We run assay laboratories that fill microplates with reagent all day, and hand pipetting is too slow and uneven. We need a peristaltic bench dispenser with eight channels and a removable tubing cassette, for our own sites and for resale.

1. Volume is 1,000 a year. Factory cost should stay under 1,000 euros.
2. It takes plates with the ANSI/SLAS footprint, 127.76 x 85.48 mm, with 96, 384 or 1,536 wells and 10 to 45 mm tall. The eight outlets stand at the standard 9 mm pitch.
3. Doses run from 5 to 2,000 µL a well, within 5%.
4. Each channel can be trimmed by itself, by at least 4% either way, with the cassette in place.
5. A 96-well plate gets 100 µL a well in at most 15 s.
6. Reagent on its way to the plate touches only parts that come off and survive 30 autoclave cycles at 121 °C.
7. An operator changes the cassette without tools, pulling with at most 40 N.
8. Fingers are kept out of the moving pump, and it can't pump with its guard open.
9. Priming waste is caught and leaves through the laboratory's hose, 8 mm bore and 11.5 mm outside. Spills must not reach the electrics.
10. It stands within 400 mm wide, 420 mm deep and 250 mm high, without bottles, hoses and leads, guard open or shut.
11. One person carries it: at most 12 kg.
12. It runs on 100 to 240 V through a C14 inlet, and takes commands by USB-B or a nine-pin D-sub.
13. The outside is wiped with 70% ethanol.
14. The maker is a small instrument builder with machining and sheet-metal work. Mouldings are bought in. There is no money for metal-casting tools, and fitters assemble with hand tools.

---

## What the plate and the dose ask

Twelve columns at 9 mm pitch need 99 mm of travel. A 1,536-well plate has 48 columns at 2.25 mm, so it needs 105.75 mm, plus 6.75 mm across to bring all its rows under eight tips. Plates of 10 to 45 mm set the vertical range.

At 100 µL a well, each channel delivers 1,200 µL a plate. If pumping takes 6 s, 9 s remain for eleven moves, or 0.8 s each.

## Closing eight tubes alike

The usual pump presses each tube against a shoe. With 1.3 x 2.3 mm silicone tubing, two 0.5 mm walls close at a 1 mm gap, so a 0.1 mm error is a fifth of a wall. Eight adjustable shoes would also eat into the cost aim.

I stretch the tubes round the rotor instead, with no shoe. Each is 85 mm long between its anchors and 121 mm when fitted. The wall section is 2.83 mm², so at 42% stretch and a modulus of about 1.9 MPa it pulls about 2.3 N. Whether that shuts the tubes, even at the loosest trim's 1.9 N, is to be tested; if not, their free length must shrink.

Stretch also gives the trim. An M4 screw of 0.7 mm pitch moves each upper anchor 6 mm either way. One turn changes the length by 0.7 / 121 = 0.6%, and the bore's area by nearly as much. The whole range is about 5% either way.

The stretched bore has about 0.93 mm² of area. Carried round the needle circle, that is about 65 µL a turn, or roughly 50 µL after the pinches take their share. A plate then needs 24 turns, which take 6 s at 240 rpm.

## Needles that must not sag

Six 2 mm needles stand on a 22 mm circle, so three always press within the half turn of wrap. At 60° spacing each needle takes one tube tension per tube, 8 x 2.3 = 18.4 N.

With end discs only, the free span is 68.5 mm and the needle sags 5 x 18.4 x 68.5³ / (384 x 200,000 x 0.785) = 0.49 mm, a whole tube wall. A middle disc cuts the span to 30.25 mm and the sag to 0.02 mm.

The needles are hardened 420 stainless and roll dry in acetal discs. The needle runs on over the middle disc, which so takes about 60% of the load: 11 N / (2 x 8 mm) = 0.69 MPa, at 0.30 m/s for half of each turn, or 0.10 MPa m/s. That is the limit usually allowed for dry acetal, so I go no faster than 240 rpm, and wear is to be tested. With every trim screw at its tightest it would be 0.12, so the speed must then drop to 200 rpm.

## A cassette for the autoclave

The cassette has two halves with ears that slide into 4 mm slots in the pump's side plates. Tube tension holds them against the slot ends, and a ball plunger marks each seat. Housings, lids and sliders are moulded in glass-filled polypropylene; housings and lids have 1.5 mm walls.

The tip band is unfilled medical polypropylene and grows more than its housing. Two nozzles are pressed in and the other six stand in slots. The inlets end in a PEEK weight.

## The plate travels, the pump only lifts

A travelling pump would drag a 370 g motor and eight supply tubes along the plate. I move the plate instead. The carrier is 136 mm wide and travels 151 mm, which takes 287 mm of the 400 mm allowed.

The table screw has 8 mm lead, so a column is 1.1 turns; a 2 mm lead would need 4.5 turns in the same fraction of a second. The lift does use 2 mm lead: its 5° helix holds the head unpowered. It travels 45 mm. A cross screw gives 18 mm. All three axes share one size of bought guide, and plain lead screws replace ball screws for cost.

The nest measures 128.4 x 86.2 mm, so a plate has 0.64 and 0.72 mm of play. That is too much for wells at 2.25 mm pitch. A sprung acetal arm pushes the plate into one corner, and a fixed pin opens the arm at the loading position.

## Guard, waste and spills

A hinged guard 190 mm long would stand nearly 400 mm high when open. Mine slides 126 mm back into the hood and adds nothing to the outside. Its magnet works a reed switch, which the main board must use to enable the pump driver.

With the carrier at home, the tips stand over a removable priming vessel. Its spigot widens to 9.1 mm under the end of the 8 mm hose and grips by stretch. Grooves 2.5 mm deep lead deck spills into the vessel's bay. A kerb 7 mm high surrounds the opening to the interior, cut down to 3 mm where the carrier passes.

Mains parts lie under closed deck, away from that opening. The keypad's overlay is bonded through its spacer to a ledge in the hood, so wiping can't wet the keys.

## Structure without castings

A full-size 10 mm aluminium base would weigh 2.8 kg. A 1.5 mm steel floor weighs 1.2 kg, and a 5 mm aluminium frame plate under stage and lift adds 0.34 kg. The chassis is laser-cut, bent and powder-coated; its cut edges need brushing by hand.

Carrier, pump body, column and saddle are milled from 6061 and anodised, with inside corners rounded or relieved for the cutter. Shaft and discs are turned. Deck and hood are moulded in flame-retardant PC-ABS, guard and vessel in polypropylene, all with draft and even walls. Silicone anchors are moulded onto the tubes. Motors, guides, bearings, supply, display and tubing are bought.

## Order of assembly

1. Fit standoffs, inlet, switch, supply and main board to the chassis.
2. Build stage, column and lift motor on the frame plate, and lower it in.
3. Add lift block and pump motor, then the deck, then the carrier.
4. Dowel the pump body to the block, slide in the rotor and close the front plate. Dowels align these parts without gauges.
5. Close the cassette on the bench and stretch it round the rotor.
6. Fit keypad and guard to the hood, plug it in and screw it down. Add the vessel.

## Check against the brief

1. **Cost:** not costed. Tension in place of shoes, shared guides, lead screws and sheet steel serve it.
2. **Plates:** met for height and travel. The tips reach from 7 to 52 mm above the nest floor, and both travels cover 1,536 wells, with under 1 mm to spare at the last column. For aim at such small wells, the errors of nest, screws and nozzles have yet to be added up. How the supply tubes drape over a tall moving plate is to be tested.
3. **Dose within 5%:** to be tested. A 5 µL dose is less than one needle space, about 8 µL, so doses must start at a known needle angle. The motor's indexed encoder gives it.
4. **Trim:** met by calculation, 6 / 127 = 4.7% down and 6 / 115 = 5.2% up, against 4%.
5. **15 s a plate:** to be tested; pumping takes 6 s, or about 7.6 s at the tightest trim. Running faster would wear the discs.
6. **Autoclave, 30 cycles:** to be tested. Tubes, tip band and weight, all that reagent touches, come off.
7. **Cassette pull:** met by calculation, 8 x 2.3 x 45 / 36 = 23 N at mid setting and about 26 N with every screw at its tightest, against 40 N.
8. **Guard:** the interlock has its switch and is to be tested with the board, but finger protection is missed. The guard is only a top and a left leg, open at the front and right. The leg ends 145.5 mm above the bench, and the rotor shows below it once the head is 15.5 mm below the top of its stroke. At the bottom of the stroke the leg ends level with the rotor's top. The gap lets the supply tubes out. Also, the guard closes over a parked cassette only with the head at least 15 mm below that top. Before release, a shroud on the pump head must therefore enclose the rotor at every height and shut only over a seated cassette, with a switch of its own that the pump driver also needs. Its room inside the guard has to be worked out, and it is one more part to open at each cassette change. The model doesn't have the shroud or its switch yet.
9. **Waste and spills:** the hose fits; spill control is to be tested.
10. **Size:** met, 355 x 379 x 220 mm including the vessel's nose, within 400 x 420 x 250 mm.
11. **Mass:** to be weighed, against a budget of 9.1 kg.
12. **Mains and sockets:** mains met, by a C14 inlet and a 100 to 240 V supply. USB-B has its opening in the rear wall, but its socket isn't in the model yet; commands are to be tested with the board's software.
13. **Ethanol:** to be tested, above all on the PC-ABS round its screws.
14. **Making:** no metal part made for it is cast. Standoffs, clinch nuts and dowels are pressed in, and the bearings onto their shaft; which of them hand tools can seat has to be worked out.

design.py (build123d, millimetres) builds the pieces and their assembly, and ends with product, the parts list, where each made piece names the folder of its shop programs. Its other words: bodies: what moves as one, the first standing still; joins: how the copies of a body hold; joints: a tree, each at 0 in the pose drawn; stops: copies that meet at the end of a range; couples: gears, screws, belts and cables; followers: pushed along until they touch; springs: their two ends; cables: drawn only; order: each copy with the way it comes from, and how far; show: about six seconds of the product at work; slings: cloth or cord fast to two bodies; in_place: wound, tied or threaded where it sits; limbs: a latch, tab or flap that bends as part of its piece; yearly: how many are made in a year; spec: the ratings, loads, sizes and flows of such a product; harnesses: wires and cables with their ends, holds and runs, cut to length. Part 1 of 3:

FILE: design.py
"""Eight-channel peristaltic microplate dispenser."""
from functools import cache
from math import cos, radians, sin, tan

from build123d import *


X, Y, Z = Vector(1, 0, 0), Vector(0, 1, 0), Vector(0, 0, 1)
CUT = Mode.SUBTRACT

# Housing
WALL, DRAFT = 3, 1
SHUT_OFF = 3.5  # the lean of edges that a mould's parting climbs
DECK_X, DECK_FRONT, DECK_BOW, DECK_REAR, DECK_Z, FOOT_H = 177.5, -161, 7, 162, 83, 6
SKIRT_Y, SKIRT_Z = -107, 65
WELL, MAINS_ROOF = (-114, 151, -17.2, 140.5), (-55, 110)  # the deck's opening under the hood, and the corner that it spares
KERB_T, KERB_Z, SILL_Z, SPRUE = 2, DECK_Z + 7, DECK_Z + 3, (-135, 40)
FLOOR_DRAINS = [(x, -12) for x in (-90, 40, 120)]
GROOVE_DEPTH, OUTLET_Y = 2.5, -61
HOOD_X, HOOD_FRONT, HOOD_REAR, HOOD_Z = 166.5, -22.5, 156, 220
SCOOP_X, SCOOP_R, SHOULDER_Z, SLOPE = 3, 20, 146.5, 24
SLOT_Z, OPENING_X = 99, (-122, -47.5)
SHEET, CHASSIS_X, CHASSIS_Y, FLANGE, LIP_H = 1.5, 172, (-150, 156.5), 20, 51
FLOOR_Z, FLANGE_Z, FLANGE_X, FLANGE_Y = FOOT_H + SHEET, DECK_Z - WALL, 138, (-35, 60)
VENTS = [(43 + 9.5 * k, 43.5) for k in range(10)]
FEET = [(x, y, FOOT_H) for x in (-150, 150) for y in (-130, 135)]
LUG, LUG_PITCH, LUG_SCREW_Z = (10, 22, 12), 10, 7.5
LUGS = [Pos(158.3, 8.5, DECK_Z), Pos(-158.3, 8.5, DECK_Z) * Rot(Z=180), *(Pos(x, 147.8, DECK_Z) * Rot(Z=90) for x in (-55, 55))]  # rear pair
DECK_SCREWS = [(lug * Pos(0, LUG_PITCH, 0)).position for lug in LUGS]
HOOD_SCREWS = [lug * Pos(8, 0, LUG_SCREW_Z) * Rot(Y=90) for lug in LUGS]

# Control panel, in its own plane
PANEL = Pos(101.5, HOOD_FRONT, SHOULDER_Z) * Rot(X=SLOPE)
FILM, SPACER_T, PCB, EMBOSS = 0.3, 0.75, 1.6, 0.85
KEY_Z = -FILM - SPACER_T
PAD_X, PAD_Y, WINDOW = 51, (7, 169), (-37, 37, 88, 144)
KEYS = {"shake": (-41, 50, 12), "empty": (-23, 61, 12), "prime": (0, 66.5, 12), "stop": (23, 61, 12), "start": (41, 50, 12),
        "left": (-24.5, 34, 14), "up": (0, 50, 14), "confirm": (0, 34, 14), "down": (0, 18, 14), "right": (24.5, 34, 14)}
KEY_H, KEY_TRAVEL, KEY_SOCKET = 1.5, 0.25, (0, 77)

# Rotor cover, about its top front right corner
COVER = Pos(-10, -166, 206.5)
COVER_W, COVER_L, COVER_H, COVER_LIP, COVER_LEAN, COVER_TRAVEL = 116, 190, 61, 5, 3, 126
COVER_STOP, COVER_MAGNET, COVER_DETENT = (-106.5, 181, -11), (-97, 170, -3.1), (-97, 158)
GUIDE_Y, GUIDE_TOP = (149, 315), 5
GUIDE_SCREWS = [(x, y, GUIDE_TOP - 2) for x in (-70, -20) for y in (160, 295)]

# Priming vessel, about the drain's axis at the rim
TIP_X = -16.5
VESSEL = Pos(TIP_X, -197, 85)
VESSEL_X, VESSEL_L, VESSEL_H, VESSEL_WALL, SNAP_Y, VESSEL_TRAVEL = 31.5, 158, 25, 2, 47, 130
BAY_Z = VESSEL.position.Z - VESSEL_H
RUNNER_X, RUNNER_Y, RUNNER_H, VESSEL_MAGNET = 33.6, (58, 88), 2.4, (13, 143, 0.3 - VESSEL_H)
BEAD_H, BEAD_HOLD, BEAD_LEAD = 2.25, 35, 20
SPIGOT_Z, HOSE_ON, HOSE_TRAVEL = -40, 11, 15  # the drain spigot's tip, the hose's lap over it, and its way off
BAY_REAR, GATE_ROOM = VESSEL.position.Y + VESSEL_L + 0.5, 0.8  # a pocket in the bay's rear wall clears the vessel's gate

# Pump head, about the middle of the rotor
PUMP = Pos(-90, -88, 168)
CHEEK, PAD_T, FRONT_Y, BLOCK_Y, MOTOR_Y, REST_X = 45, 6, -55, 61, 95, -26
NEEDLE_D, NEEDLE_R, NEEDLES, NEEDLE_L = 2, 11, 6, 75.5
DISC_D, DISC_T, MIDDLE_T, DISC_Y, HUB, NEEDLE_HOLE = 30, 5.5, 8, 37, 12, 2.1
JOURNAL, BEARING_SEAT = 6.006, 15.01  # m5 and H7: the bearings are tight on the shaft and float in the plates
BRIDGE = (20, 42, -7, 1)
BRIDGE_SCREWS, CHEEK_SCREWS = [(26.5, -3), (35.5, -3)], [(-15.5, 0), (15.5, 0)]
BRIDGE_DOWELS, CHEEK_DOWELS = [(22.2, -3), (39.8, -3)], [(8, 13), (-8, -13)]  # line up both bearings and the motor
COUPLING_Y, COUPLING_SCREWS = 62, (66, 78)
FLATS = [(-DISC_Y, 3.5), (0, 3.5), (DISC_Y, 3.5), (COUPLING_SCREWS[0], 2.5)]  # under the set screws
WING_Y, WING_TOP, LIFT_NUT, LIFT_CARRIAGE = 72, 9, (35.5, 83.5), (35.5, -6)
LIFT = (-37, 8)

# Cassette, in the pump's frame: standard tubing 1.3 x 2.3, tips at the 9 mm pitch of ANSI/SLAS 4
BORE, TUBE_D, PITCH = 1.3, 2.3, 9
TIPS = [PITCH * (k - 3.5) for k in range(8)]
CHANNELS = sorted(side * (7 + 8 * k) for side in (-1, 1) for k in range(4))  # four tubes in each bay of the rotor
WRAP_R = NEEDLE_R + NEEDLE_D / 2 + TUBE_D / 2 - BORE  # the tubes lie flat on each needle and straight between; drawn round, on an arc
TUBE_FREE = 85  # between a tube's two anchors as moulded; fitted it is 121 long and pulls 2.3 N, which shuts it on the needles
CASE_Y, CASE_WALL, EAR_T = 44.7, 1.5, 3.8
UPPER, LOWER = (24, 81, 3, 17.5), (44, 81, -25, -2.5)
UPPER_EAR, LOWER_EAR, EAR_L, EAR_Y = 27, 46, 13, 50.7
CATCHES = [(UPPER_EAR + EAR_L / 2, CHEEK + PAD_T, WRAP_R), (LOWER_EAR + EAR_L / 2, CHEEK + PAD_T, -WRAP_R)]
NOZZLE_X, NOZZLE_Z = TIP_X - PUMP.position.X, -30
SLIDER_X, SLIDER_L, ADJUST_X, ADJUST_Z, ADJUST, ADJUST_PITCH = 34, 8, 75, 7, 6, 0.7  # a turn changes the dose by 0.6%
SLIDER_END, SIGHT_X, SIGHT_T, ANCHOR_L = SLIDER_X + SLIDER_L, SLIDER_X + SLIDER_L / 2, 0.5, 4
SLIT_W = 1.4  # passes a tube that is pinched flat, and keeps a round one
LANES = [52 + 2.6 * k for k in range(8)]  # one row of inlets
UPPER_SCREWS, LOWER_SCREWS = [(30, -41.6), (30, 41.6), (68, 41.6)], [(x, y) for x in (57, 74) for y in (-41.6, 41.6)]
LIMIT_WIRES = (-41.4, 41.4)
WEIGHT = Pos(-195, -20, 7) * Rot(X=-90)

# Carrier, about the middle of the nest's floor: SBS nest for ANSI/SLAS 1 plates
CARRIER = Pos(81, -100, 94)
NEST_X, NEST_Y, RIM_X, RIM_Y, CARRIER_T, FENCE_H, LEAD_IN = 64.2, 43.1, 68, 47, 7, 3.5, 1.5
ARM_X, ARM_END = (27, 54.5), 130
PIVOT, LOCK_SWING, SPRING_Y = (60.6, 92, -3), 5.3, 111
X_TRAVEL, Y_TRAVEL = 151, 18

# Stage and lift on size 12 profile rails
FRAME_Z, FRAME_T = 41, 5
RAIL_W, RAIL_H, RAIL_PITCH, GUIDE_H, CARRIAGE_W, CARRIAGE_L = 12, 8, 25, 13, 27, 45.4
RAIL_GAP, DATUM_H, DATUM_Y = 1.2, 2, (94, 127)  # from a rail's end to its stop pin; the shoulders that square saddle, cross rail and carrier
STAGE_X, X_RAIL_Y, Y_CARRIAGE_Y = 122, 52, 12.7
SADDLE = Pos(STAGE_X, 0, FRAME_Z + GUIDE_H)
SADDLE_X, SADDLE_H, SADDLE_WALL, CROSS_Z = 15, 20, (67, 74), 46
SADDLE_TOP = CROSS_Z + 22
X_SCREW = (-65, 78, 66)
BRACKET_T, BRACKET_SCREWS = 8, [(4, -23), (4, 23)]
NUT_BORE = 10.8  # a lead nut floats 0.25 each way, and is tightened next to its motor
LIFT_X, LIFT_Y, _ = (PUMP * Pos(*LIFT_NUT)).position
COLUMN = Pos(LIFT_X, PUMP.position.Y + MOTOR_Y + GUIDE_H, FRAME_Z)
COLUMN_X, COLUMN_T, COLUMN_H, COLUMN_SCREWS = (-12.5, 9.5), 16, 160, [(-7.5, 11), (4.5, 5)]
COLUMN_DOWELS, DOWEL_SLOT = [(-8.5, 4), (5.5, 12)], (4, 3.02, 8)  # the second dowel stands in a slot that points at the first
CARRIAGES = {"x": Pos(STAGE_X, X_RAIL_Y, FRAME_Z), "y": SADDLE * Pos(0, Y_CARRIAGE_Y, SADDLE_H) * Rot(Z=90),
             "lift": Plane((PUMP * Pos(LIFT_CARRIAGE[0], MOTOR_Y + GUIDE_H, LIFT_CARRIAGE[1])).position, x_dir=Z, z_dir=-Y).location}
TRAVELS = {"x": (-X_TRAVEL, 0), "y": (0, Y_TRAVEL), "lift": LIFT}
# The home sensors face the steel bodies of the table and lift carriages, and the lug under the locking arm
SENSORS = {"x": Plane((110, 22, FRAME_Z), x_dir=Y, z_dir=Z).location, "y": Plane((STAGE_X + SADDLE_X, 10, 71), x_dir=Z, z_dir=X).location,
           "lift": Plane((LIFT_X + COLUMN_X[1], 33, 180), x_dir=-Y, z_dir=X).location}
OPENER = (147.6, 30)
FRAME_SCREWS = [(-105, -22), (-105, 92), (10, -22), (10, 70), (145, -22), (92, 70)]

# Electrical units
BOARD = Pos(60, 118.5, FOOT_H + 10)
BOARD_SIZE = (180, 72)
BOARD_SCREWS = [(x, y) for x in (-85, 22, 85) for y in (-31, 14)]  # all under the deck's opening
DSUB_X, USB_X, DRIVERS = 46, 72, {"PUMP": -70, "TABLE": -45, "LIFT": -20, "CROSS": 5}
SERIAL, JACK_POSTS = Plane((BOARD.position.X + DSUB_X, CHASSIS_Y[1] - SHEET, BOARD.position.Z + PCB + 6.25), x_dir=X, z_dir=Y).location, [(-12.5, 0), (12.5, 0)]
# Supply, inlet, switch and the mains wires all lie under closed deck
SUPPLY, SUPPLY_SCREWS = Pos(-114, -96, FLOOR_Z), [(0, -37), (0, 37)]
INLET, SWITCH = (Plane((x, CHASSIS_Y[1], 38), x_dir=X, z_dir=Y).location for x in (-135, -95))
EARTH, GROMMET = (-152, 70), (-82, 32)
EARTH_WASHERS = (0, 4.5, 9)  # the first nut bonds the chassis, masked bare here; each earth lead lies under a nut of its own
TIES = {"wall": ("Chassis-1", (-48, CHASSIS_Y[1] - SHEET, 55), -Y, X), "floor": ("Chassis-1", (-42, 92, FLOOR_Z), Z, Y),
        "mains": ("Chassis-1", (-136, 40, FLOOR_Z), Z, Y), "supply": ("Chassis-1", (-105, 52, FLOOR_Z), Z, Y), "side": ("Chassis-1", (CHASSIS_X - SHEET, 132, 62), -X, Y),
        "low": ("Lift column-1", (COLUMN * Pos(0, COLUMN_T, 38)).position, Y, Z)}  # what each tie mount sticks on, where, its normal, and the way of its wires
# Wires that flex are held by screwed clips
CLIPS = {"high": Plane((COLUMN * Pos(-7, COLUMN_T, 90)).position, x_dir=Z, z_dir=Y).location, "motor": SADDLE * Pos(0, sum(SADDLE_WALL) / 2, SADDLE_TOP),
         "deck": Pos(DECK_SCREWS[3] + Z * LUG[2]) * Rot(Z=180)}
CLIP_T, CLIP_EYE = 2, (7, 2.8)


def copies(name, count, first=1):
    return [f"{name}-{k}" for k in range(first, first + count)]


def square(pitch):
    return [(a * pitch / 2, b * pitch / 2) for a in (-1, 1) for b in (-1, 1)]


def facing(point, normal):
    return Plane(Vector(point), z_dir=normal).location


def spot(frame, *point):
    return (frame * Pos(*point)).position


def shape(*corners):
    """A face through corners (x, y) or (x, y, radius)."""
    with BuildSketch() as sketch:
        Polygon(*[c[:2] for c in corners], align=None)
        for c in corners:
            if c[2:] and c[2]:
                fillet(sketch.vertices().sort_by_distance((*c[:2], 0))[0], c[2])
    face = sketch.face()
    return face if face.normal_at().Z > 0 else -face


def rect(x0, x1, y0, y1, r=0):
    return shape((x0, y0, r), (x1, y0, r), (x1, y1, r), (x0, y1, r))


def disc(x, y, d):
    return Pos(x, y) * Face(Wire.make_circle(d / 2))


def raise_z(face, z0, z1, draft=0, mode=Mode.ADD):
    """Extrudes a plan from z0 to z1; a positive draft narrows it on the way."""
    extrude(Pos(Z=z0) * (face if z1 > z0 else -face), abs(z1 - z0), taper=draft, mode=mode)


def push_y(face, y0, y1, mode=Mode.ADD):
    """Extrudes a front view (x, z) from y0 to y1."""
    extrude(Pos(Y=y0) * (Plane.XZ * face), y1 - y0, dir=Y, mode=mode)


def push_x(face, x0, x1, mode=Mode.ADD):
    """Extrudes a side view (y, z) from x0 to x1."""
    extrude(Pos(X=x0) * (Plane.YZ * face), x1 - x0, dir=X, mode=mode)


def block(x0, x1, y0, y1, z0, z1, mode=Mode.ADD):
    with Locations(((x0 + x1) / 2, (y0 + y1) / 2, (z0 + z1) / 2)):
        Box(abs(x1 - x0), abs(y1 - y0), abs(z1 - z0), mode=mode)


def drill(points, along, *steps):
    """Holes at the points, in steps of (diameter, depth)."""
    for d, depth in steps:
        with Locations(*[facing(p, along) for p in points]):
            Cylinder(d / 2, depth, align=(Align.CENTER, Align.CENTER, Align.MIN), mode=CUT)


def turned(*profile):
    """A solid of revolution about z through (radius, z)."""
    with BuildPart() as body:
        revolve(Plane.XZ * shape(*profile), Axis.Z)
    return body.part


def creases(part):
    """The sharp edges of a body, without those of its underside."""
    low, faces = part.bounding_box().min.Z + 0.01, part.faces()
    normals = lambda edge: [f.normal_at(edge @ 0.5) for f in faces if edge in f.edges()]
    return [e for e in part.edges() if (e @ 0.5).Z > low and len(n := normals(e)) == 2 and n[0].get_angle(n[1]) > 5]


# ---------------------------------------------------------------- Housing

@cache
def deck_body(inset):
    x, front, rear, top = DECK_X - inset, DECK_FRONT + inset, DECK_REAR - inset, DECK_Z - inset
    bay, floor = VESSEL_X + 0.7 + 1.4 * inset, BAY_Z - inset
    with BuildPart() as body:
        with BuildSketch(Plane.XY.offset(FOOT_H)):
            with BuildLine():
                Polyline((x, front), (x, rear), (-x, rear), (-x, front))
                ThreePointArc((-x, front), (0, front - DECK_BOW), (x, front))
            make_face()
        extrude(amount=top - FOOT_H, taper=DRAFT)
        fillet(body.edges().group_by(Axis.Z)[-1].sort_by(Axis.Y)[0], 14 - inset)
        fillet(creases(body.part), 7 - inset)
        raise_z(rect(TIP_X - bay, TIP_X + bay, -190, BAY_REAR + inset, 6 + inset), floor, DECK_Z + 1, -2, CUT)
    return body.part


def spill_grooves(grow=0):
    """The rings round the two fields of the deck."""
    fields = [(-161, TIP_X - 38), (TIP_X + 38, 161)]
    return [(rect(a - grow, b + grow, -145 - grow, -42 + grow, 12 + grow) - rect(a + 9 + grow, b - 9 - grow, -136 + grow, -51 - grow, 5 - grow)).face() for a, b in fields]


def spill_outlets(grow=0):
    """The channel that leads both grooves into the vessel's bay."""
    return rect(TIP_X - 44, TIP_X + 44, OUTLET_Y - 1.5 - grow, OUTLET_Y + 1.5 + grow)


def well(grow=0):
    left, right, front, rear = WELL[0] - grow, WELL[1] + grow, WELL[2] - grow, WELL[3] + grow
    x, y, r = MAINS_ROOF[0] - grow, MAINS_ROOF[1] + grow, 4 + grow
    return shape((left, front, r), (right, front, r), (right, rear, r), (x, rear, r), (x, y, 6 - grow), (left, y, r))


def snap_bead(side):
    """In the vessel's plan: a steep face that holds, and a flat one that leads in"""
    hold, lead = (BEAD_H / tan(radians(a)) for a in (BEAD_HOLD, BEAD_LEAD))
    corners = [(-1, -2 - hold), (0, -2 - hold), (BEAD_H, -2), (BEAD_H, -1), (0, lead - 1), (-1, lead - 1)]
    return shape(*[(side * (VESSEL_X + x), SNAP_Y + y) for x, y in corners])


def runner_grooves():
    """The undercuts at the foot of the bay's walls that hold the vessel down"""
    with BuildPart() as grooves:
        for y in (-10, RUNNER_Y[1] + 2):
            play = 0.3 + (RUNNER_Y[1] - y) * tan(radians(0.6))
            with BuildSketch(Plane.XZ.offset(-y)):
                add(rect(-RUNNER_X - play, RUNNER_X + play, -VESSEL_H, RUNNER_H + play - VESSEL_H))
        loft(ruled=True)
    return VESSEL * grooves.part


@cache
def deck_skin():
    with BuildPart() as kerb:  # keeps spills out all round, low in front for the carrier; it backs the hood's post and keys its lugs
        raise_z(well(KERB_T), DECK_Z, KERB_Z, DRAFT)
        raise_z(rect(-HOOD_X, HOOD_X, HOOD_FRONT, WELL[2] + 6), SILL_Z, KERB_Z + 1, -30, CUT)
    with BuildPart() as skin:
        add(deck_body(0))
        for ring in spill_grooves():
            raise_z(ring, DECK_Z, DECK_Z - GROOVE_DEPTH, 50, CUT)
        raise_z(spill_outlets(), DECK_Z, DECK_Z - GROOVE_DEPTH, 15, CUT)
        add(kerb.part)
        fillet([e for e in skin.edges().filter_by_position(Axis.Z, DECK_Z - 0.01, DECK_Z + 0.01) if well(KERB_T + 1).is_inside(e @ 0.5 - Z * DECK_Z)], KERB_T / 2)
        for lug in LUGS:  # the round stops at the seats of the lugs and of the hood's post
            raise_z(Pos(Z=-DECK_Z) * lug * rect(-5.25, 0, -7, 17), DECK_Z, SILL_Z, mode=CUT)
        block(OPENING_X[1] - 1, OPENING_X[1] + 4, HOOD_FRONT, HOOD_FRONT + WALL + 0.25, DECK_Z, SILL_Z, CUT)
        raise_z(Pos(Z=-DECK_Z) * LUGS[1] * rect(-7.3, -5.3, -6, 16), DECK_Z, SILL_Z, DRAFT)  # keys the left lug
        raise_z(disc(*SPRUE, 13), DECK_Z, KERB_Z, 20)  # stub of the sprue, under the hood
        for side in (-1, 1):
            raise_z(Pos(TIP_X, VESSEL.position.Y) * snap_bead(side), BAY_Z + 1, DECK_Z + 1, -DRAFT, CUT)
        add(runner_grooves(), mode=CUT)
        raise_z(shape((TIP_X - 9, BAY_REAR - 1), (TIP_X + 9, BAY_REAR - 1), (TIP_X + 5, BAY_REAR + GATE_ROOM), (TIP_X - 5, BAY_REAR + GATE_ROOM)), BAY_Z, DECK_Z + 1, -DRAFT, CUT)
    return skin.part


def below_skirts():
    lean = SKIRT_Z / 2 * tan(radians(SHUT_OFF))
    with BuildPart() as room:
        push_x(shape((SKIRT_Y - lean, 0), (220, 0), (220, SKIRT_Z), (SKIRT_Y + lean, SKIRT_Z, 7)), -220, 220)
        block(-HOOD_X, HOOD_X, DECK_FRONT, 0, 0, DECK_Z, CUT)  # spares the bay
    return room.part


def make_deck():
    with BuildPart() as room:
        add(deck_body(WALL))
        fillet(creases(room.part), WALL / 3)  # round the bay
        for ring in (*spill_grooves(1), spill_outlets(3.5)):
            raise_z(ring, FLANGE_Z, FLANGE_Z - GROOVE_DEPTH, 45, CUT)
    with BuildPart() as deck:
        add(deck_skin())
        add(room.part, mode=CUT)
        add(below_skirts(), mode=CUT)
        raise_z(well(), FLANGE_Z - 1, KERB_Z + 1, DRAFT, CUT)
        raise_z(disc(*SPRUE, 9), FLANGE_Z, KERB_Z - WALL, 20, CUT)
        drill(DECK_SCREWS, -Z, (3.6, WALL))
    return deck.part


@cache
def hood_body(inset):
    with BuildPart() as body:
        raise_z(rect(-HOOD_X + inset, HOOD_X - inset, HOOD_FRONT + inset, HOOD_REAR - inset), DECK_Z, HOOD_Z - inset, DRAFT)
        scoop = shape((SCOOP_X + 3 - inset, -inset, SCOOP_R + inset), (200, -inset), (200, 120), (SCOOP_X - 3 - inset, 120))
        slope = Pos(0, HOOD_FRONT, SHOULDER_Z) * Rot(X=SLOPE + 90)
        extrude(slope * scoop, 250, both=True, mode=CUT)
        fillet(creases(body.part), 7 - inset)
    return body.part


def on_panel(face, depth, mode):
    """Carries an outline from under the panel's face upward, along the mould's pull."""
    extrude(PANEL * Pos(Z=-depth) * face, (depth - 1 if mode == Mode.ADD else depth + 1) / cos(radians(SLOPE)), dir=Z, mode=mode)


@cache
def hood_skin():
    with BuildPart() as skin:
        add(hood_body(0))
        on_panel(rect(-PAD_X - 0.2, PAD_X + 0.2, PAD_Y[0] - 0.65, PAD_Y[1] + 0.15, 2), -KEY_Z, CUT)  # the keypad's rim is sealed onto this ledge
        on_panel(rect(3.6 - PAD_X, PAD_X - 3.6, PAD_Y[0] + 3, PAD_Y[1] - 4.6, 2), PCB - KEY_Z, CUT)
    return skin.part


def leg_x(z):
    """The outside of the cover's leg at height z."""
    return -COVER_W + z * tan(radians(COVER_LEAN))


def cover_slot():
    """The hood's opening round the cover, seen from the front."""
    low = -COVER_H - 1.5
    return Pos(COVER.position.X, COVER.position.Z) * shape((1.5, 3, 1), (leg_x(3) - 1.5, 3, 11), (leg_x(low) - 1.5, low, 1), (-COVER_W + 10, low), (-COVER_W + 10, -4), (1.5, -4, 1))


def hood_openings():
    """For pump, carrier and cover, seen from the front."""
    left, right = OPENING_X
    return [shape((left - 1, DECK_Z), (right + 0.5, DECK_Z), (right - 1, COVER.position.Z), (left + 0.5, COVER.position.Z)),
            shape((right + 2.7, DECK_Z), (155.5, DECK_Z), (155, SLOT_Z), (right + 3, SLOT_Z)), cover_slot()]


def make_hood(drilled=True):
    with BuildPart() as pad:
        on_panel(rect(1 - PAD_X, PAD_X - 1, PAD_Y[0] - 1, PAD_Y[1] - 3, 3), 5.4, Mode.ADD)
    with BuildPart() as hood:
        add(hood_skin())
        add(hood_body(WALL) - pad.part, mode=CUT)
        on_panel(rect(-43.5, 43.5, KEY_SOCKET[1] - 8, WINDOW[3] + 6.5, 2), 8, CUT)
        for opening in hood_openings():
            push_y(opening, HOOD_FRONT - 1, HOOD_FRONT + 8, CUT)
        bosses = [spot(COVER, x, y, GUIDE_TOP) for x, y, _ in GUIDE_SCREWS]
        for p in bosses:
            raise_z(disc(p.X, p.Y, 6.4), p.Z, HOOD_Z - 2, -DRAFT)
        drill(bosses, Z, (2.3, 6.7))
        if drilled:
            with Locations(*HOOD_SCREWS):
                add(turned((0, 1), (0, -4), (1.7, -4), (1.7, -1.66), (4.36, 1)), mode=CUT)
    return hood.part


def make_chassis():
    def wall(edge, length, flange):
        """A wall that rises at u = edge, with its bends and top flange, as a section (u, z)."""
        r, top = SHEET, FLANGE_Z if flange else FOOT_H + LIP_H
        head = [(edge, top, 2 * r), (edge - flange, top), (edge - flange, top - r), (edge - r, top - r, r)] if flange else [(edge, length), (edge - r, length)]
        return shape((edge - 5, FOOT_H), (edge, FOOT_H, 2 * r), *head, (edge - r, FLOOR_Z, r), (edge - 5, FLOOR_Z))

    front, rear, x = CHASSIS_Y[0] + 4, CHASSIS_Y[1] - 4, CHASSIS_X - 4
    with BuildPart() as chassis:
        push_y(wall(CHASSIS_X, FLANGE_Z - 6, 0), front, FLANGE_Y[0])
        push_y(wall(CHASSIS_X, 0, FLANGE), *FLANGE_Y)
        push_y(wall(CHASSIS_X, FLANGE_Z - 6, 0), FLANGE_Y[1], rear)
        block(CHASSIS_X - SHEET, CHASSIS_X, rear, CHASSIS_Y[1], FLOOR_Z + 4, FLANGE_Z - 6)
        block(x, CHASSIS_X - SHEET - 0.5, CHASSIS_Y[1] - SHEET, CHASSIS_Y[1], FLOOR_Z + 4, FLANGE_Z - 6)
        mirror(about=Plane.YZ)
        block(-x, x, front, rear, FOOT_H, FLOOR_Z)
        push_x(wall(CHASSIS_Y[1], FLANGE_Z - 6, 0), -x, x)
        push_x(wall(CHASSIS_Y[1], 0, FLANGE), -FLANGE_X, FLANGE_X)
        push_x(wall(-CHASSIS_Y[0], FOOT_H + LIP_H, 0).mirror(Plane.YZ), -x, x)
        with BuildSketch(Plane.YZ), Locations(*VENTS):
            SlotOverall(26, 3.5, rotation=90)
        extrude(amount=200, both=True, mode=CUT)
        for cutout in rear_cutouts():
            push_y(cutout, rear, rear + 5, CUT)
        for d, places in floor_holes():
            drill([(u, v, FOOT_H) for u, v in places], Z, (d, SHEET))
        drill(DECK_SCREWS, -Z, (4.2, WALL + SHEET))
        drill([spot(SERIAL, *p) for p in JACK_POSTS], Y, (3.2, SHEET))
    return chassis.part


def rear_cutouts():
    """IEC 60320 C14 fused inlet, rocker switch, D-sub 9, USB-B"""
    top = BOARD.position.Z + PCB
    sizes = [(INLET.position.X, INLET.position.Z, 27.4, 31.4), (SWITCH.position.X, SWITCH.position.Z, 13.2, 19.4),
             (SERIAL.position.X, SERIAL.position.Z, 18.8, 10.4), (BOARD.position.X + USB_X, top + 5.5, 13.4, 12.4)]
    return [rect(x - w / 2, x + w / 2, z - h / 2, z + h / 2, 0.5) for x, z, w, h in sizes]


def floor_holes():
    plan = lambda frame, points: [tuple(spot(frame, *p))[:2] for p in points]
    return [(7.1, FRAME_SCREWS), (4.2, plan(BOARD, BOARD_SCREWS)), (3.4, plan(SUPPLY, SUPPLY_SCREWS)), (4, [EARTH]), (4, FLOOR_DRAINS)]


def make_hood_lug():
    w, length, h = LUG
    with BuildPart() as lug:
        block(-w / 2, w / 2, (LUG_PITCH - length) / 2, (LUG_PITCH + length) / 2, 0, h)
        drill([(0, LUG_PITCH, h)], -Z, (3.4, h))
        drill([(w / 2, 0, LUG_SCREW_Z)], -X, (3, w))
    return lug.part


@cache
def cover_skin():
    with BuildPart() as skin:
        push_y(shape((0, -COVER_H), (0, 0, 1), (leg_x(0), 0, 9), (leg_x(-COVER_H), -COVER_H)), -2, COVER_L + 2)
        push_x(shape((-1.1, -COVER_H), (COVER_L + 1.1, -COVER_H), (COVER_L, 0), (0, 0)), -130, 1, Mode.INTERSECT)
        fillet([e for e in skin.faces().sort_by(Axis.Y)[0].edges() if e.center().Z > -COVER_H + 1], 0.9)
        raise_z(rect(-98, -19, 4, 11, 3.4), 0, 2.2, 20)  # finger rib
        fillet(skin.edges().group_by(Axis.Z)[-1], 1.2)
        raise_z(disc(*COVER_DETENT, 2.8), 0, -0.65, 57, CUT)
        drill([COVER_MAGNET], Z, (5.8, 4))  # the guide's rib lies over this pocket all the way
    return skin.part


def below_cover():
    """The room inside the cover's top, leg and front lip."""
    inside = lambda t: shape((30, -COVER_H - 1), (30, -t), (leg_x(-t) + t, -t, 9 - t), (leg_x(-COVER_H - 1) + t, -COVER_H - 1))
    with BuildPart() as room:
        push_y(inside(WALL), 0, COVER_L + 30)
        push_x(shape((1.6, -COVER_H - 1), (COVER_L + 30, -COVER_H - 1), (COVER_L + 30, 0), (3, 0)), -130, 30, Mode.INTERSECT)
        push_y(inside(COVER_LIP), -30, COVER_L + 30)
    return room.part


def make_rotor_cover():
    with BuildPart() as cover:
        add(cover_skin())
        add(below_cover(), mode=CUT)
        raise_z(disc(*COVER_STOP[:2], 8.8), -2, COVER_STOP[2], DRAFT)
        raise_z(disc(*COVER_MAGNET[:2], 9.5), -WALL, -5, DRAFT)
        drill([COVER_STOP], Z, (3.3, 12))
        drill([COVER_MAGNET], Z, (5.8, 4))
    return cover.part


def guide_section():
    """An extrusion with dry-lubricated ways. It guides both edges of the cover's top with 0.4 of play; the leg only stands on a ledge"""
    low, top, rib, leg = -COVER_H, GUIDE_TOP, COVER_DETENT[0], lambda z, out: (leg_x(z) - out, z)
    return shape((2.4, top, 1), (*leg(top, 4), 2), (*leg(low - 2, 4), 1), (*leg(low - 2, -5.2), 0.5), (*leg(low, -5.2), 0.5), leg(low, 2),
                 leg(-15, 2), leg(-13, 0.4), leg(-9, 0.4), leg(-7, 2), (*leg(top - 2, 2), 1), (rib - 3.5, top - 2), (rib - 3.5, 0.4, 0.5), (rib + 3.5, 0.4, 0.5), (rib + 3.5, top - 2),
                 (-6, top - 2), (-6, 0.4, 0.5), (-3.5, 0.4, 0.5), (-3.5, top - 2), (0.4, top - 2), (0.4, -WALL), (-5, -WALL, 0.5), (-5, -WALL - 2, 0.5), (2.4, -WALL - 2, 1))


def make_cover_guide():
    with BuildPart() as guide:
        push_y(guide_section(), *GUIDE_Y)
        with BuildSketch(Plane.XY.offset(GUIDE_TOP)), Locations((COVER_STOP[0], COVER_STOP[1] + COVER_TRAVEL / 2)):
            SlotOverall(COVER_TRAVEL + 4.2, 6, rotation=90)
        extrude(amount=-2, mode=CUT)
        drill(GUIDE_SCREWS, Z, (3.4, 2))
        drill([(*COVER_DETENT, 0)], Z, (3.98, GUIDE_TOP))
    return guide.part


def trough(grow):
    """The vessel's hollow, which falls toward the drain and has a ridge under the jets."""
    w, neck, rear = 21.5 + grow, 11.5 + grow, VESSEL_L - 8 + grow
    with BuildPart() as hollow:
        plan = shape((neck, 0), (neck, 15, 14 - grow), (w, 29, 14 + grow), (w, rear, 7 + grow), (-w, rear, 7 + grow), (-w, 29, 14 + grow), (-neck, 15, 14 - grow), (-neck, 0))
        raise_z((plan + disc(0, 0, 2 * neck)).face(), 0, -26, 8)
        split(bisect_by=Plane((0, 0, -20 - grow), z_dir=(0, -sin(radians(3)), cos(radians(3)))))
        fillet(hollow.faces().sort_by(Axis.Z)[0].edges(), 4.5 + grow)
        ridge = Plane.XZ * shape((-12, -21), (12, -21), (0, -2, 2.8 - grow))
        foot = [Pos(0, y, z - 1.9 * grow) * ridge for y, z in ((22, -19), (40, -5), (VESSEL_L + 5, 1.5))]
        loft(foot, ruled=True, mode=CUT)
    return hollow.part


def vessel_plan(inset):
    x, nose = VESSEL_X - inset, 18 - inset
    return (shape((nose, -1), (nose, 4 + inset, 1 + inset), (x, 4 + inset, 4 - inset), (x, VESSEL_L - inset, 6 - inset), (-x, VESSEL_L - inset, 6 - inset),
                  (-x, 4 + inset, 4 - inset), (-nose, 4 + inset, 1 + inset), (-nose, -1)) + disc(0, -1, 2 * nose)).face()


@cache
def vessel_skin():
    with BuildPart() as skin:
        raise_z(vessel_plan(0), 0, -VESSEL_H, -DRAFT)
        fillet(skin.edges().group_by(Axis.Z)[-1], 1.2)
        for side in (-1, 1):  # the beads stand 1.1 over the bay's walls
            extrude(Pos(Z=-VESSEL_H) * snap_bead(side), 19, dir=(-side * BEAD_H, 0, 19))
        raise_z(rect(-RUNNER_X, RUNNER_X, *RUNNER_Y, 4), -VESSEL_H, RUNNER_H - VESSEL_H, DRAFT)
        with Locations(*[(side * (VESSEL_X - 0.2), 10 + 3 * k) for side in (-1, 1) for k in range(6)]):  # grip ribs
            add(turned((0, -VESSEL_H), (1.2, -VESSEL_H), (0.8, -3), (0, -2)))
        add(trough(0), mode=CUT)
    return skin.part


def drain_bore():
    return turned((0, SPIGOT_Z), (2.9, SPIGOT_Z), (2.5, -18), (0, -18))


def snap_slits():
    """They free the vessel's two snap tabs"""
    with BuildPart() as slits:
        notches([(side * VESSEL_X, SNAP_Y + y) for side in (-1, 1) for y in (-7, 7)], 1.5, -VESSEL_H, -5, 8)
    return slits.part


def make_priming_vessel():
    with BuildPart() as room:
        raise_z(vessel_plan(VESSEL_WALL), -VESSEL_WALL, -VESSEL_H - 1, -DRAFT)
        add(trough(VESSEL_WALL), mode=CUT)
        raise_z(disc(*VESSEL_MAGNET[:2], 9), VESSEL_MAGNET[2], 0, -DRAFT, CUT)
    with BuildPart() as vessel:
        add(vessel_skin())
        add(room.part, mode=CUT)
        add(turned((0, SPIGOT_Z), (3.8, SPIGOT_Z), (4.4, SPIGOT_Z + 2), (4.7, -21), (0, -21)))  # plain taper that stretches a hose of 8 bore by an eighth
        add(drain_bore(), mode=CUT)
        drill([VESSEL_MAGNET], Z, (5.8, 3), (5, 9))
        add(snap_slits(), mode=CUT)
        for side in (-1, 1):
            block(side * 28, side * 35, SNAP_Y - 7, SNAP_Y + 7, -VESSEL_H, 0.6 - VESSEL_H, CUT)
    return vessel.part


# ---------------------------------------------------------------- Panel

def make_overlay():
    with BuildPart() as overlay:
        raise_z(rect(-PAD_X, PAD_X, *PAD_Y, 2), -FILM, 0)
        for x, y, d in KEYS.values():
            raise_z(disc(x, y, d), 0, EMBOSS, 45)
            raise_z(disc(x, y, d - 0.2), -FILM, EMBOSS - FILM, 45, CUT)
        raise_z(rect(*WINDOW, 1), -1, 1, mode=CUT)
    return overlay.part


def round_window(margin, r=2):
    return rect(WINDOW[0] - margin, WINDOW[1] + margin, WINDOW[2] - margin, WINDOW[3] + margin, r)


def key_board_plan():
    return rect(4 - PAD_X, PAD_X - 4, PAD_Y[0] + 4, PAD_Y[1] - 5, 2)


def make_key_spacer():
    with BuildPart() as spacer:
        raise_z(rect(-PAD_X, PAD_X, *PAD_Y, 2), 0, SPACER_T)
        raise_z(round_window(4.3), 0, SPACER_T, mode=CUT)
        drill([(x, y, 0) for x, y, _ in KEYS.values()], Z, (12.9, SPACER_T))
    return spacer.part


def make_display_window():
    with BuildPart() as window:
        raise_z(round_window(4), 0, SPACER_T)
    return window.part


def make_key_board():
    with BuildPart() as board:
        raise_z(key_board_plan(), 0, PCB)
        raise_z(round_window(0, 1), 0, PCB, mode=CUT)
    return board.part


def make_main_board():
    with BuildPart() as board:
        with BuildSketch():
            RectangleRounded(*BOARD_SIZE, 2)
        extrude(amount=PCB)
        drill([(x, y, 0) for x, y in BOARD_SCREWS], Z, (3.2, PCB))
        drill([(DSUB_X + x, BOARD_SIZE[1] / 2 - 5, 0) for x in (-12.5, 12.5)], Z, (3.2, PCB))
    return board.part


# ---------------------------------------------------------------- Pump

def cheek(side, outer):
    """A side of the pump body, with the cassette's upper, lower and rest slots in its inner face."""
    inner, sheet = side * CHEEK, side * (CHEEK + PAD_T)
    left, right = REST_X - 4, [(60, -18, 1), (60, 3, 1), (49, 3, 4.5), (49, 19, 6)]
    push_y(shape((left, -18, 5), *right, (left, 19, 6)), sheet, outer)
    push_y(shape((left, -18, 5), *right, (REST_X + 2, 19, 20), (REST_X + 2, -14, 1.9), (REST_X - 2, -14, 1.9), (REST_X - 2, -8, 0.8), (left, -8, 0.8)), inner, sheet)
    for end, z in ((UPPER_EAR, WRAP_R), (LOWER_EAR, -WRAP_R)):
        push_y((rect(end + 2, 70, z - 2, z + 2) + disc(end + 2, z, 4)).face(), inner, sheet, CUT)
    push_y(shape((UPPER_EAR + 7, 20), (UPPER_EAR + 7, WRAP_R), (UPPER_EAR + 10, WRAP_R), (UPPER_EAR + 10, 3, 2), (70, 3), (70, 20)), inner, sheet, CUT)
    drill([(0, inner, 0)], Y * side, (BEARING_SEAT, 5.1), (12, 6.5))  # seat of a 696 bearing
    drill([(x, outer, z) for x, z in BRIDGE_SCREWS], Y * -side, (4.5, 16), (8, abs(outer) - CHEEK - 5.5))
    drill([(x, inner, z) for x, z in BRIDGE_DOWELS], Y * side, (2.02, 4.1))


def make_front_plate():
    with BuildPart() as plate:
        cheek(-1, FRONT_Y)
    return plate.part


def make_rear_plate():
    with BuildPart() as plate:
        cheek(1, BLOCK_Y)
        drill([(0, CHEEK, 0)], Y, (12, 16))
        drill([(x, CHEEK, z) for x, z in CHEEK_SCREWS], Y, (4.5, 16), (8, 5))
        drill([(0, 56, 19)], -Z, (6, 19))
        drill(CATCHES, Y, (3.98, 10))
        drill([(x, CHEEK, z) for x, z in CHEEK_DOWELS], Y, (2.98, 16))
    return plate.part


def make_bridge():
    with BuildPart() as bridge:
        push_y(rect(*BRIDGE), -CHEEK, CHEEK)
        for side in (-1, 1):
            drill([(x, side * CHEEK, z) for x, z in BRIDGE_SCREWS], Y * -side, (4, 14))
            drill([(x, side * CHEEK, z) for x, z in BRIDGE_DOWELS], Y * -side, (2, 6))
    return bridge.part


def make_label():
    with BuildPart() as label:
        raise_z(rect(-25.5, 25.5, -15, 15, 4), 0, FILM)
    return label.part


def make_lift_block():
    """Carries pump body, motor, lift nut and carriage"""
    with BuildPart() as part:
        block(-22, 22, BLOCK_Y, MOTOR_Y, -21, 21)
        block(22, 52, WING_Y, MOTOR_Y, -21, WING_TOP)
        drill([(0, BLOCK_Y, 0)], Y, (22.2, 34))
        drill([(x, BLOCK_Y, z) for x, z in square(31)], Y, (3.4, 34), (6.5, 18))
        drill([(x, BLOCK_Y, z) for x, z in CHEEK_SCREWS], Y, (4, 13))
        drill([(x, BLOCK_Y, z) for x, z in CHEEK_DOWELS], Y, (3.02, 7))
        drill([(LIFT_CARRIAGE[0] + x, WING_Y, LIFT_CARRIAGE[1] + z) for x, z in square(20)], Y, (3.4, 23), (6, 10))
        drill([(0, y, 21) for y in COUPLING_SCREWS], -Z, (4.5, 21))
        drill([(*LIFT_NUT, WING_TOP)], -Z, (NUT_BORE, 30))
        drill([(LIFT_NUT[0], LIFT_NUT[1] + y, WING_TOP) for y in (-8, 8)], -Z, (3, 9.5))
    return part.part


def make_rotor_shaft():
    r = JOURNAL / 2
    with BuildPart() as shaft:
        add(turned((0, -50.5), (2.6, -50.5), (r, -50.1), (r, -CHEEK), (3.98, -CHEEK), (3.98, CHEEK), (r, CHEEK), (r, 50.5), (2.99, 50.5), (2.99, 70.6), (2.6, 71), (0, 71)))
        for z, height in FLATS:
            block(-5, 5, -height, -5, z - 2.5, z + 2.5, CUT)
    return shaft.part


def needle_places():
    return [(NEEDLE_R * cos(radians(360 * k / NEEDLES)), NEEDLE_R * sin(radians(360 * k / NEEDLES))) for k in range(NEEDLES)]


def rotor_disc(hubs, thickness, needle_depth):
    r, t = DISC_D / 2, thickness / 2
    hub = lambda side: [(7, side * t), (7, side * HUB), (4, side * HUB)] if side in hubs else [(4, side * t)]
    with BuildPart() as part:
        add(turned(*hub(-1)[::-1], (r - 0.5, -t), (r, 0.5 - t), (r, t - 0.5), (r - 0.5, t), *hub(1)))
        drill([(x, y, t) for x, y in needle_places()], -Z, (NEEDLE_HOLE, needle_depth))
        drill([(0, -r, 0)], Y, (3, r))
    return part.part


def make_end_disc():
    return rotor_disc((1,), DISC_T, 3.7)


def make_middle_disc():
    return rotor_disc((-1, 1), MIDDLE_T, MIDDLE_T)


def make_needle():
    r, end = NEEDLE_D / 2, NEEDLE_L / 2
    return turned((0, -end), (r, -end), (r, end), (0, end))


# ---------------------------------------------------------------- Cassette

def case_plan(case, grow=0):
    return rect(case[0] - grow, case[1] + grow, -CASE_Y - grow, CASE_Y + grow, 2.5 + grow)


def case_room(x0, x1, rim, floor):
    """A housing's hollow on one side of its rib, rounded with half the wall."""
    with BuildPart() as room:
        raise_z(rect(x0, x1, CASE_WALL - CASE_Y, CASE_Y - CASE_WALL, 1.1), rim, floor, 0.6)
        fillet(room.edges().group_by(Axis.Z)[-1 if floor > rim else 0], CASE_WALL / 2)
    return room.part


def notches(places, width, rim, bottom, length=4):
    """The rooms of flared notches across walls that run along y, from the rim down to a round bottom."""
    way = 1 if rim > bottom else -1
    flare = abs(rim + way - bottom) * tan(radians(SHUT_OFF))
    for x, y in places:
        push_x(shape((y - width / 2, bottom, width / 2 - 0.1), (y + width / 2, bottom, width / 2 - 0.1), (y + width / 2 + flare, rim + way), (y - width / 2 - flare, rim + way)), x - length / 2, x + length / 2)


def ear_plan(end, side):
    return rect(end, end + EAR_L, *sorted((side * (CASE_Y - 1), side * EAR_Y)))


def cassette_case(case, rim, floor, ear, ear_z, screws, rib_x):
    """An open box with two ears for the pump's slots, a cross rib, and bosses for the lid."""
    way = 1 if floor > rim else -1
    raise_z(case_plan(case), rim, floor, 0.6)
    for span in ((case[0] + CASE_WALL, rib_x - CASE_WALL), (rib_x, case[1] - CASE_WALL)):
        add(case_room(*span, rim, floor - way * CASE_WALL), mode=CUT)
    for side in (-1, 1):
        with BuildSketch() as section, Locations((ear + EAR_L / 2, ear_z)):
            SlotOverall(EAR_L, EAR_T)
        push_y(section.face(), side * (CASE_Y - 1), side * EAR_Y)
    for x, side, depth in ((ear, -1, 1.2), (ear, 1, 1.2), (ear + EAR_L / 2, 1, 0.95)):  # lead-ins, and the notch for the ball catch, all at 30 degrees
        run = depth / tan(radians(30))
        raise_z(shape((x - run, side * EAR_Y), (x, side * (EAR_Y - depth)), (x + run, side * EAR_Y)), ear_z - 2, ear_z + 2, mode=CUT)
    for x, y in screws:
        raise_z(disc(x, y, 4.5), rim, floor - way, -0.5)
    drill([(x, y, rim) for x, y in screws], Z * way, (1.8, 7.2))


def sight_slots():
    with BuildPart() as slots:
        for y in CHANNELS:
            raise_z(rect(SIGHT_X - 9, SIGHT_X + 9, y - 1.2, y + 1.2, 1), UPPER[3] - CASE_WALL, UPPER[3], -DRAFT)
    return slots.part


def upper_notches():
    left, right, rim, _ = UPPER
    with BuildPart() as rooms:
        notches([(left + 1, y) for y in CHANNELS], 2.7, rim, WRAP_R + 1.35)
        notches([(left + 1, y) for y in LIMIT_WIRES], 1, rim, 5.5)
        notches([(x, y) for x in (left + 1, ADJUST_X - 0.6) for y in CHANNELS], 4.2, rim, ADJUST_Z + 2.1)
        notches([(right - 1, y) for y in CHANNELS], 5, rim, ADJUST_Z + 2.5)  # for the hex key, with no cover over them
        push_y(shape((LANES[0] - 2.1, rim - 1), (LANES[-1] + 2.1, rim - 1), (LANES[-1] + 1.4, WRAP_R + 1.35, 1), (LANES[0] - 1.4, WRAP_R + 1.35, 1)), -CASE_Y - 1, 2 - CASE_Y)
    return rooms.part


def make_upper_housing():
    rim, top = UPPER[2:]
    with BuildPart() as housing:
        cassette_case(UPPER, rim, top, UPPER_EAR, WRAP_R, UPPER_SCREWS, ADJUST_X - 0.05)
        for x in (SLIDER_X - ADJUST - 1.2, SLIDER_END + ADJUST):  # the sliders' stops; the sight window lies between them
            block(x, x + 1.2, -36, 36, top - 4, top - 1)
        add(upper_notches(), mode=CUT)
        add(sight_slots(), mode=CUT)
    return housing.part


def lower_notches():
    left, *_, rim = LOWER
    with BuildPart() as rooms:
        notches([(left + 4, y) for y in CHANNELS], 2.7, rim, -WRAP_R - 1.35, 10)
        notches([(left + 1, y) for y in LIMIT_WIRES], 1, rim, -WRAP_R - 0.5)
    return rooms.part


def make_lower_housing():
    left, _, floor, rim = LOWER
    with BuildPart() as housing:
        cassette_case(LOWER, rim, floor, LOWER_EAR, -WRAP_R, LOWER_SCREWS, left + 7.6)
        add(lower_notches(), mode=CUT)
        drill([(NOZZLE_X, y, floor) for y in TIPS[3:5]], Z, (3.5, CASE_WALL))
        with BuildSketch(Plane.XY.offset(floor)), Locations(*[(NOZZLE_X, y) for y in TIPS[:3] + TIPS[5:]]):  # slots let the tip band grow in the autoclave
            SlotOverall(4.5, 3.6, rotation=90)
        extrude(amount=CASE_WALL, mode=CUT)
    return housing.part


def cassette_lid(case, screws):
    with BuildPart() as lid:
        raise_z(case_plan(case), 0, CASE_WALL)
        with Locations(*screws):
            add(turned((0, 0), (1.2, 0), (1.2, 0.5), (2.2, CASE_WALL), (0, CASE_WALL)), mode=CUT)
    return lid.part


def make_upper_lid():
    with BuildPart() as lid:
        add(cassette_lid(UPPER, [(x, -y) for x, y in UPPER_SCREWS]))
        for y in (-37, 37):  # blades that hold the sight window up
            raise_z(rect(SIGHT_X - 5, SIGHT_X + 5, y - 0.7, y + 0.7, 0.4), 0, UPPER[2] + CASE_WALL + SIGHT_T - UPPER[3], 0.6)
    return lid.part


def make_lower_lid():
    with BuildPart() as lid:
        add(cassette_lid(LOWER, LOWER_SCREWS))
        for y in (-2 * PITCH, 2 * PITCH):  # posts that hold the tip band down
            raise_z(disc(NOZZLE_X, y, 2.6), 0, LOWER[2] + 2 * CASE_WALL - LOWER[3], DRAFT)
    return lid.part


def make_sight_window():
    with BuildPart() as window:
        raise_z(rect(-9.9, 9.9, -39.1, 39.1, 1), 0, SIGHT_T)
    return window.part

def slider_slit():
    """Lets the tube in from the side, between its two anchors; it flares toward both ends of the slider."""
    with BuildPart() as slit:
        for z in (0, SLIDER_L):
            raise_z(rect(-SLIT_W / 2, SLIT_W / 2, -5, 0), ANCHOR_L, z, -SHUT_OFF)
    return slit.part


def make_tube_slider(tapped=True):
    """About its tube; the tube's upper anchor is pressed into its socket, and its calibration screw draws it along."""
    with BuildPart() as slider:
        raise_z(rect(UPPER[2] + 0.25 - WRAP_R, 3.4, -3.8, 3.8, 1), 0, SLIDER_L, 0.5)
        raise_z(rect(-2, 2, -2.7, 2.7, 0.4), 0, ANCHOR_L, 0.5, CUT)  # squeezes the anchor one way only, so that the bore stays open
        drill([(0, 0, 0)], Z, (TUBE_D + 0.2, SLIDER_L))
        add(slider_slit(), mode=CUT)
        drill([(ADJUST_Z - WRAP_R, 0, 0)], Z, (4 if tapped else 3, SLIDER_L))
    return slider.part


def make_tube_anchor():
    """A silicone block, vulcanised onto its tube, which lies along x."""
    with BuildPart() as anchor:
        for z in (-1.9, 1.9):
            raise_z(rect(0, ANCHOR_L, -3, 3, 0.4), 0, z, DRAFT)
        drill([(0, 0, 0)], X, (TUBE_D, ANCHOR_L))
    return anchor.part


def nozzle_bore():
    return turned((0, -6.5), (0.25, -6.5), (0.4, -4), (0.43, 6), (0, 6))


def make_tip_band():
    with BuildPart() as band:
        raise_z(rect(-3.5, 3.5, -35.5, 35.5, 1), 0, 1.5, DRAFT)
        with Locations(*[(0, y) for y in TIPS]):
            add(turned((0, -6.5), (0.65, -6.5), (1.6, -1.8), (1.79, -1.5), (1.79, 1), (0.85, 1.5), (0.79, 6), (0, 6)))
            add(nozzle_bore(), mode=CUT)
    return band.part


def weight_holes():
    return [(4.4 * cos(radians(45 * k)), 4.4 * sin(radians(45 * k))) for k in range(8)]


def make_tube_weight():
    with BuildPart() as weight:
        add(turned((0, 0), (7, 0), (7, 15), (6, 16), (2.5, 16), (2.5, 18), (0, 18)))  # its foot keeps the inlets off the bottle's floor
        with Locations(*weight_holes()):
            add(turned((0, 0), (1.4, 0), (1.1, 0.3), (1.1, 16), (0, 16)), mode=CUT)
    return weight.part


# ---------------------------------------------------------------- Stage

def rail_ends(axis):
    return TRAVELS[axis][0] - CARRIAGE_L / 2 + RAIL_GAP, TRAVELS[axis][1] + CARRIAGE_L / 2 - RAIL_GAP


def rail_holes(axis):
    a, b = rail_ends(axis)
    pitch = RAIL_PITCH if axis == "lift" else 2 * RAIL_PITCH
    count = int((b - a - 10) // pitch) + 1
    return [(a + b) / 2 + pitch * (k - (count - 1) / 2) for k in range(count)]


def stop_pins(axis):
    a, b = rail_ends(axis)
    return [CARRIAGES[axis] * Pos(x, 0) for x in (a - RAIL_GAP - 2, b + RAIL_GAP + 2)]


def rail_seat(axis, frame, depth):
    """The holes for a rail, its two stop pins and its home sensor, in a piece that stands at frame."""
    local = frame.inverse()
    rail, sensor = Plane(local * CARRIAGES[axis]), Plane(local * SENSORS[axis])
    drill([rail.from_local_coords((x, 0, 0)) for x in rail_holes(axis)], -rail.z_dir, (3, depth))
    drill([(local * pin).position for pin in stop_pins(axis)], -rail.z_dir, (3.98, 20))
    drill([sensor.origin], -sensor.z_dir, (3, min(depth, 8)))


def make_frame_plate():
    """The base of stage and lift"""
    top = lambda points: [(x, y, FRAME_T) for x, y, *_ in points]
    with BuildPart() as plate:
        raise_z(shape((-112, -30, 4), (155, -30, 4), (155, 76, 4), (-55, 76, 5), (-55, 111, 4), (-112, 111, 4)), 0, FRAME_T)
        raise_z(rect(-20, 90, -10, 30, 8), 0, FRAME_T, mode=CUT)
        rail_seat("x", Pos(Z=FRAME_Z - FRAME_T), FRAME_T)
        drill(top(FRAME_SCREWS), -Z, (4.5, FRAME_T))
        drill(top([(LIFT_X, LIFT_Y)]), -Z, (22.5, FRAME_T))
        drill(top((LIFT_X + x, LIFT_Y + y) for x, y in square(31)), -Z, (3.4, FRAME_T))
        drill(top(spot(COLUMN, *p) for p in COLUMN_SCREWS), -Z, (5.5, FRAME_T))
        drill(top(spot(Pos(X_SCREW), *p) for p in BRACKET_SCREWS), -Z, (4.5, FRAME_T))
        drill(top(spot(COLUMN, *p) for p in COLUMN_DOWELS), -Z, (2.98, FRAME_T))
        drill(top([GROMMET]), -Z, (16, FRAME_T))
        drill(top([OPENER]), -Z, (4.98, FRAME_T))
    return plate.part


def dowel_slot():
    first, second = map(Vector, COLUMN_DOWELS)
    with BuildSketch(Plane(second, x_dir=second - first, z_dir=Z)) as slot:
        SlotOverall(*DOWEL_SLOT[:2])
    return slot.sketch.face()


def make_lift_column():
    with BuildPart() as column:
        block(*COLUMN_X, 0, COLUMN_T, 0, COLUMN_H)
        rail_seat("lift", COLUMN, 9)
        drill([(x, y, 0) for x, y in COLUMN_SCREWS], Z, (5, 15))
        drill([(*COLUMN_DOWELS[0], 0)], Z, (DOWEL_SLOT[1], 9))
        raise_z(dowel_slot(), 0, DOWEL_SLOT[2], mode=CUT)
        drill([CLIPS["high"].position - COLUMN.position], -Y, (3, 8.5))
    return column.part


def make_saddle():
    front, rear = SADDLE_WALL
    nut = Vector(SADDLE_X, X_SCREW[1], X_SCREW[2] - SADDLE.position.Z)
    with BuildPart() as saddle:
        block(-SADDLE_X, SADDLE_X, -16, rear, 0, SADDLE_H)
        block(-SADDLE_X, SADDLE_X, rear, nut.Y + 13, 0, SADDLE_H)
        block(-SADDLE_X, SADDLE_X, front, rear, 0, SADDLE_TOP)
        block(-SADDLE_X, SADDLE_X, X_RAIL_Y + CARRIAGE_W / 2, rear, -DATUM_H, 0)
        block(-SADDLE_X, -RAIL_W / 2, -16, 37, 0, SADDLE_H + DATUM_H)
        drill([CLIPS["motor"].position - SADDLE.position], -Z, (3, 8.5))
        rail_seat("y", SADDLE, 9)
        drill([(x, X_RAIL_Y + y, SADDLE_H) for x, y in square(20)], -Z, (3.4, SADDLE_H), (6.5, 7))
        drill([(0, rear, CROSS_Z)], -Y, (22.2, rear - front))
        drill([(x, rear, CROSS_Z + z) for x, z in square(23)], -Y, (2.9, rear - front))
        drill([nut], -X, (NUT_BORE, 2 * SADDLE_X))
        drill([nut + Y * y for y in (-8, 8)], -X, (3, 9.5))
    return saddle.part


def make_motor_bracket():
    """A plate milled square to its foot, about the middle of the table motor's face."""
    t, low = BRACKET_T, FRAME_Z - X_SCREW[2]
    with BuildPart() as bracket:
        push_x(shape((-28, low), (28, low), (28, 21, 4), (-28, 21, 4)), 0, t)
        drill([(0, 0, 0)], X, (22.2, t))
        drill([(0, y, z) for y, z in square(31)], X, (3.4, t))
        drill([(x, y, low) for x, y in BRACKET_SCREWS], Z, (4, 12))
    return bracket.part


def make_cross_nut():
    """About its thread, which lies along y."""
    with BuildPart() as nut:
        block(-14, 14, -5, 5, -6, 6)
        drill([(0, -5, 0)], Y, (5, 10))
        drill([(x, 0, 6) for x in (-10, 10)], -Z, (3.4, 12))
    return nut.part
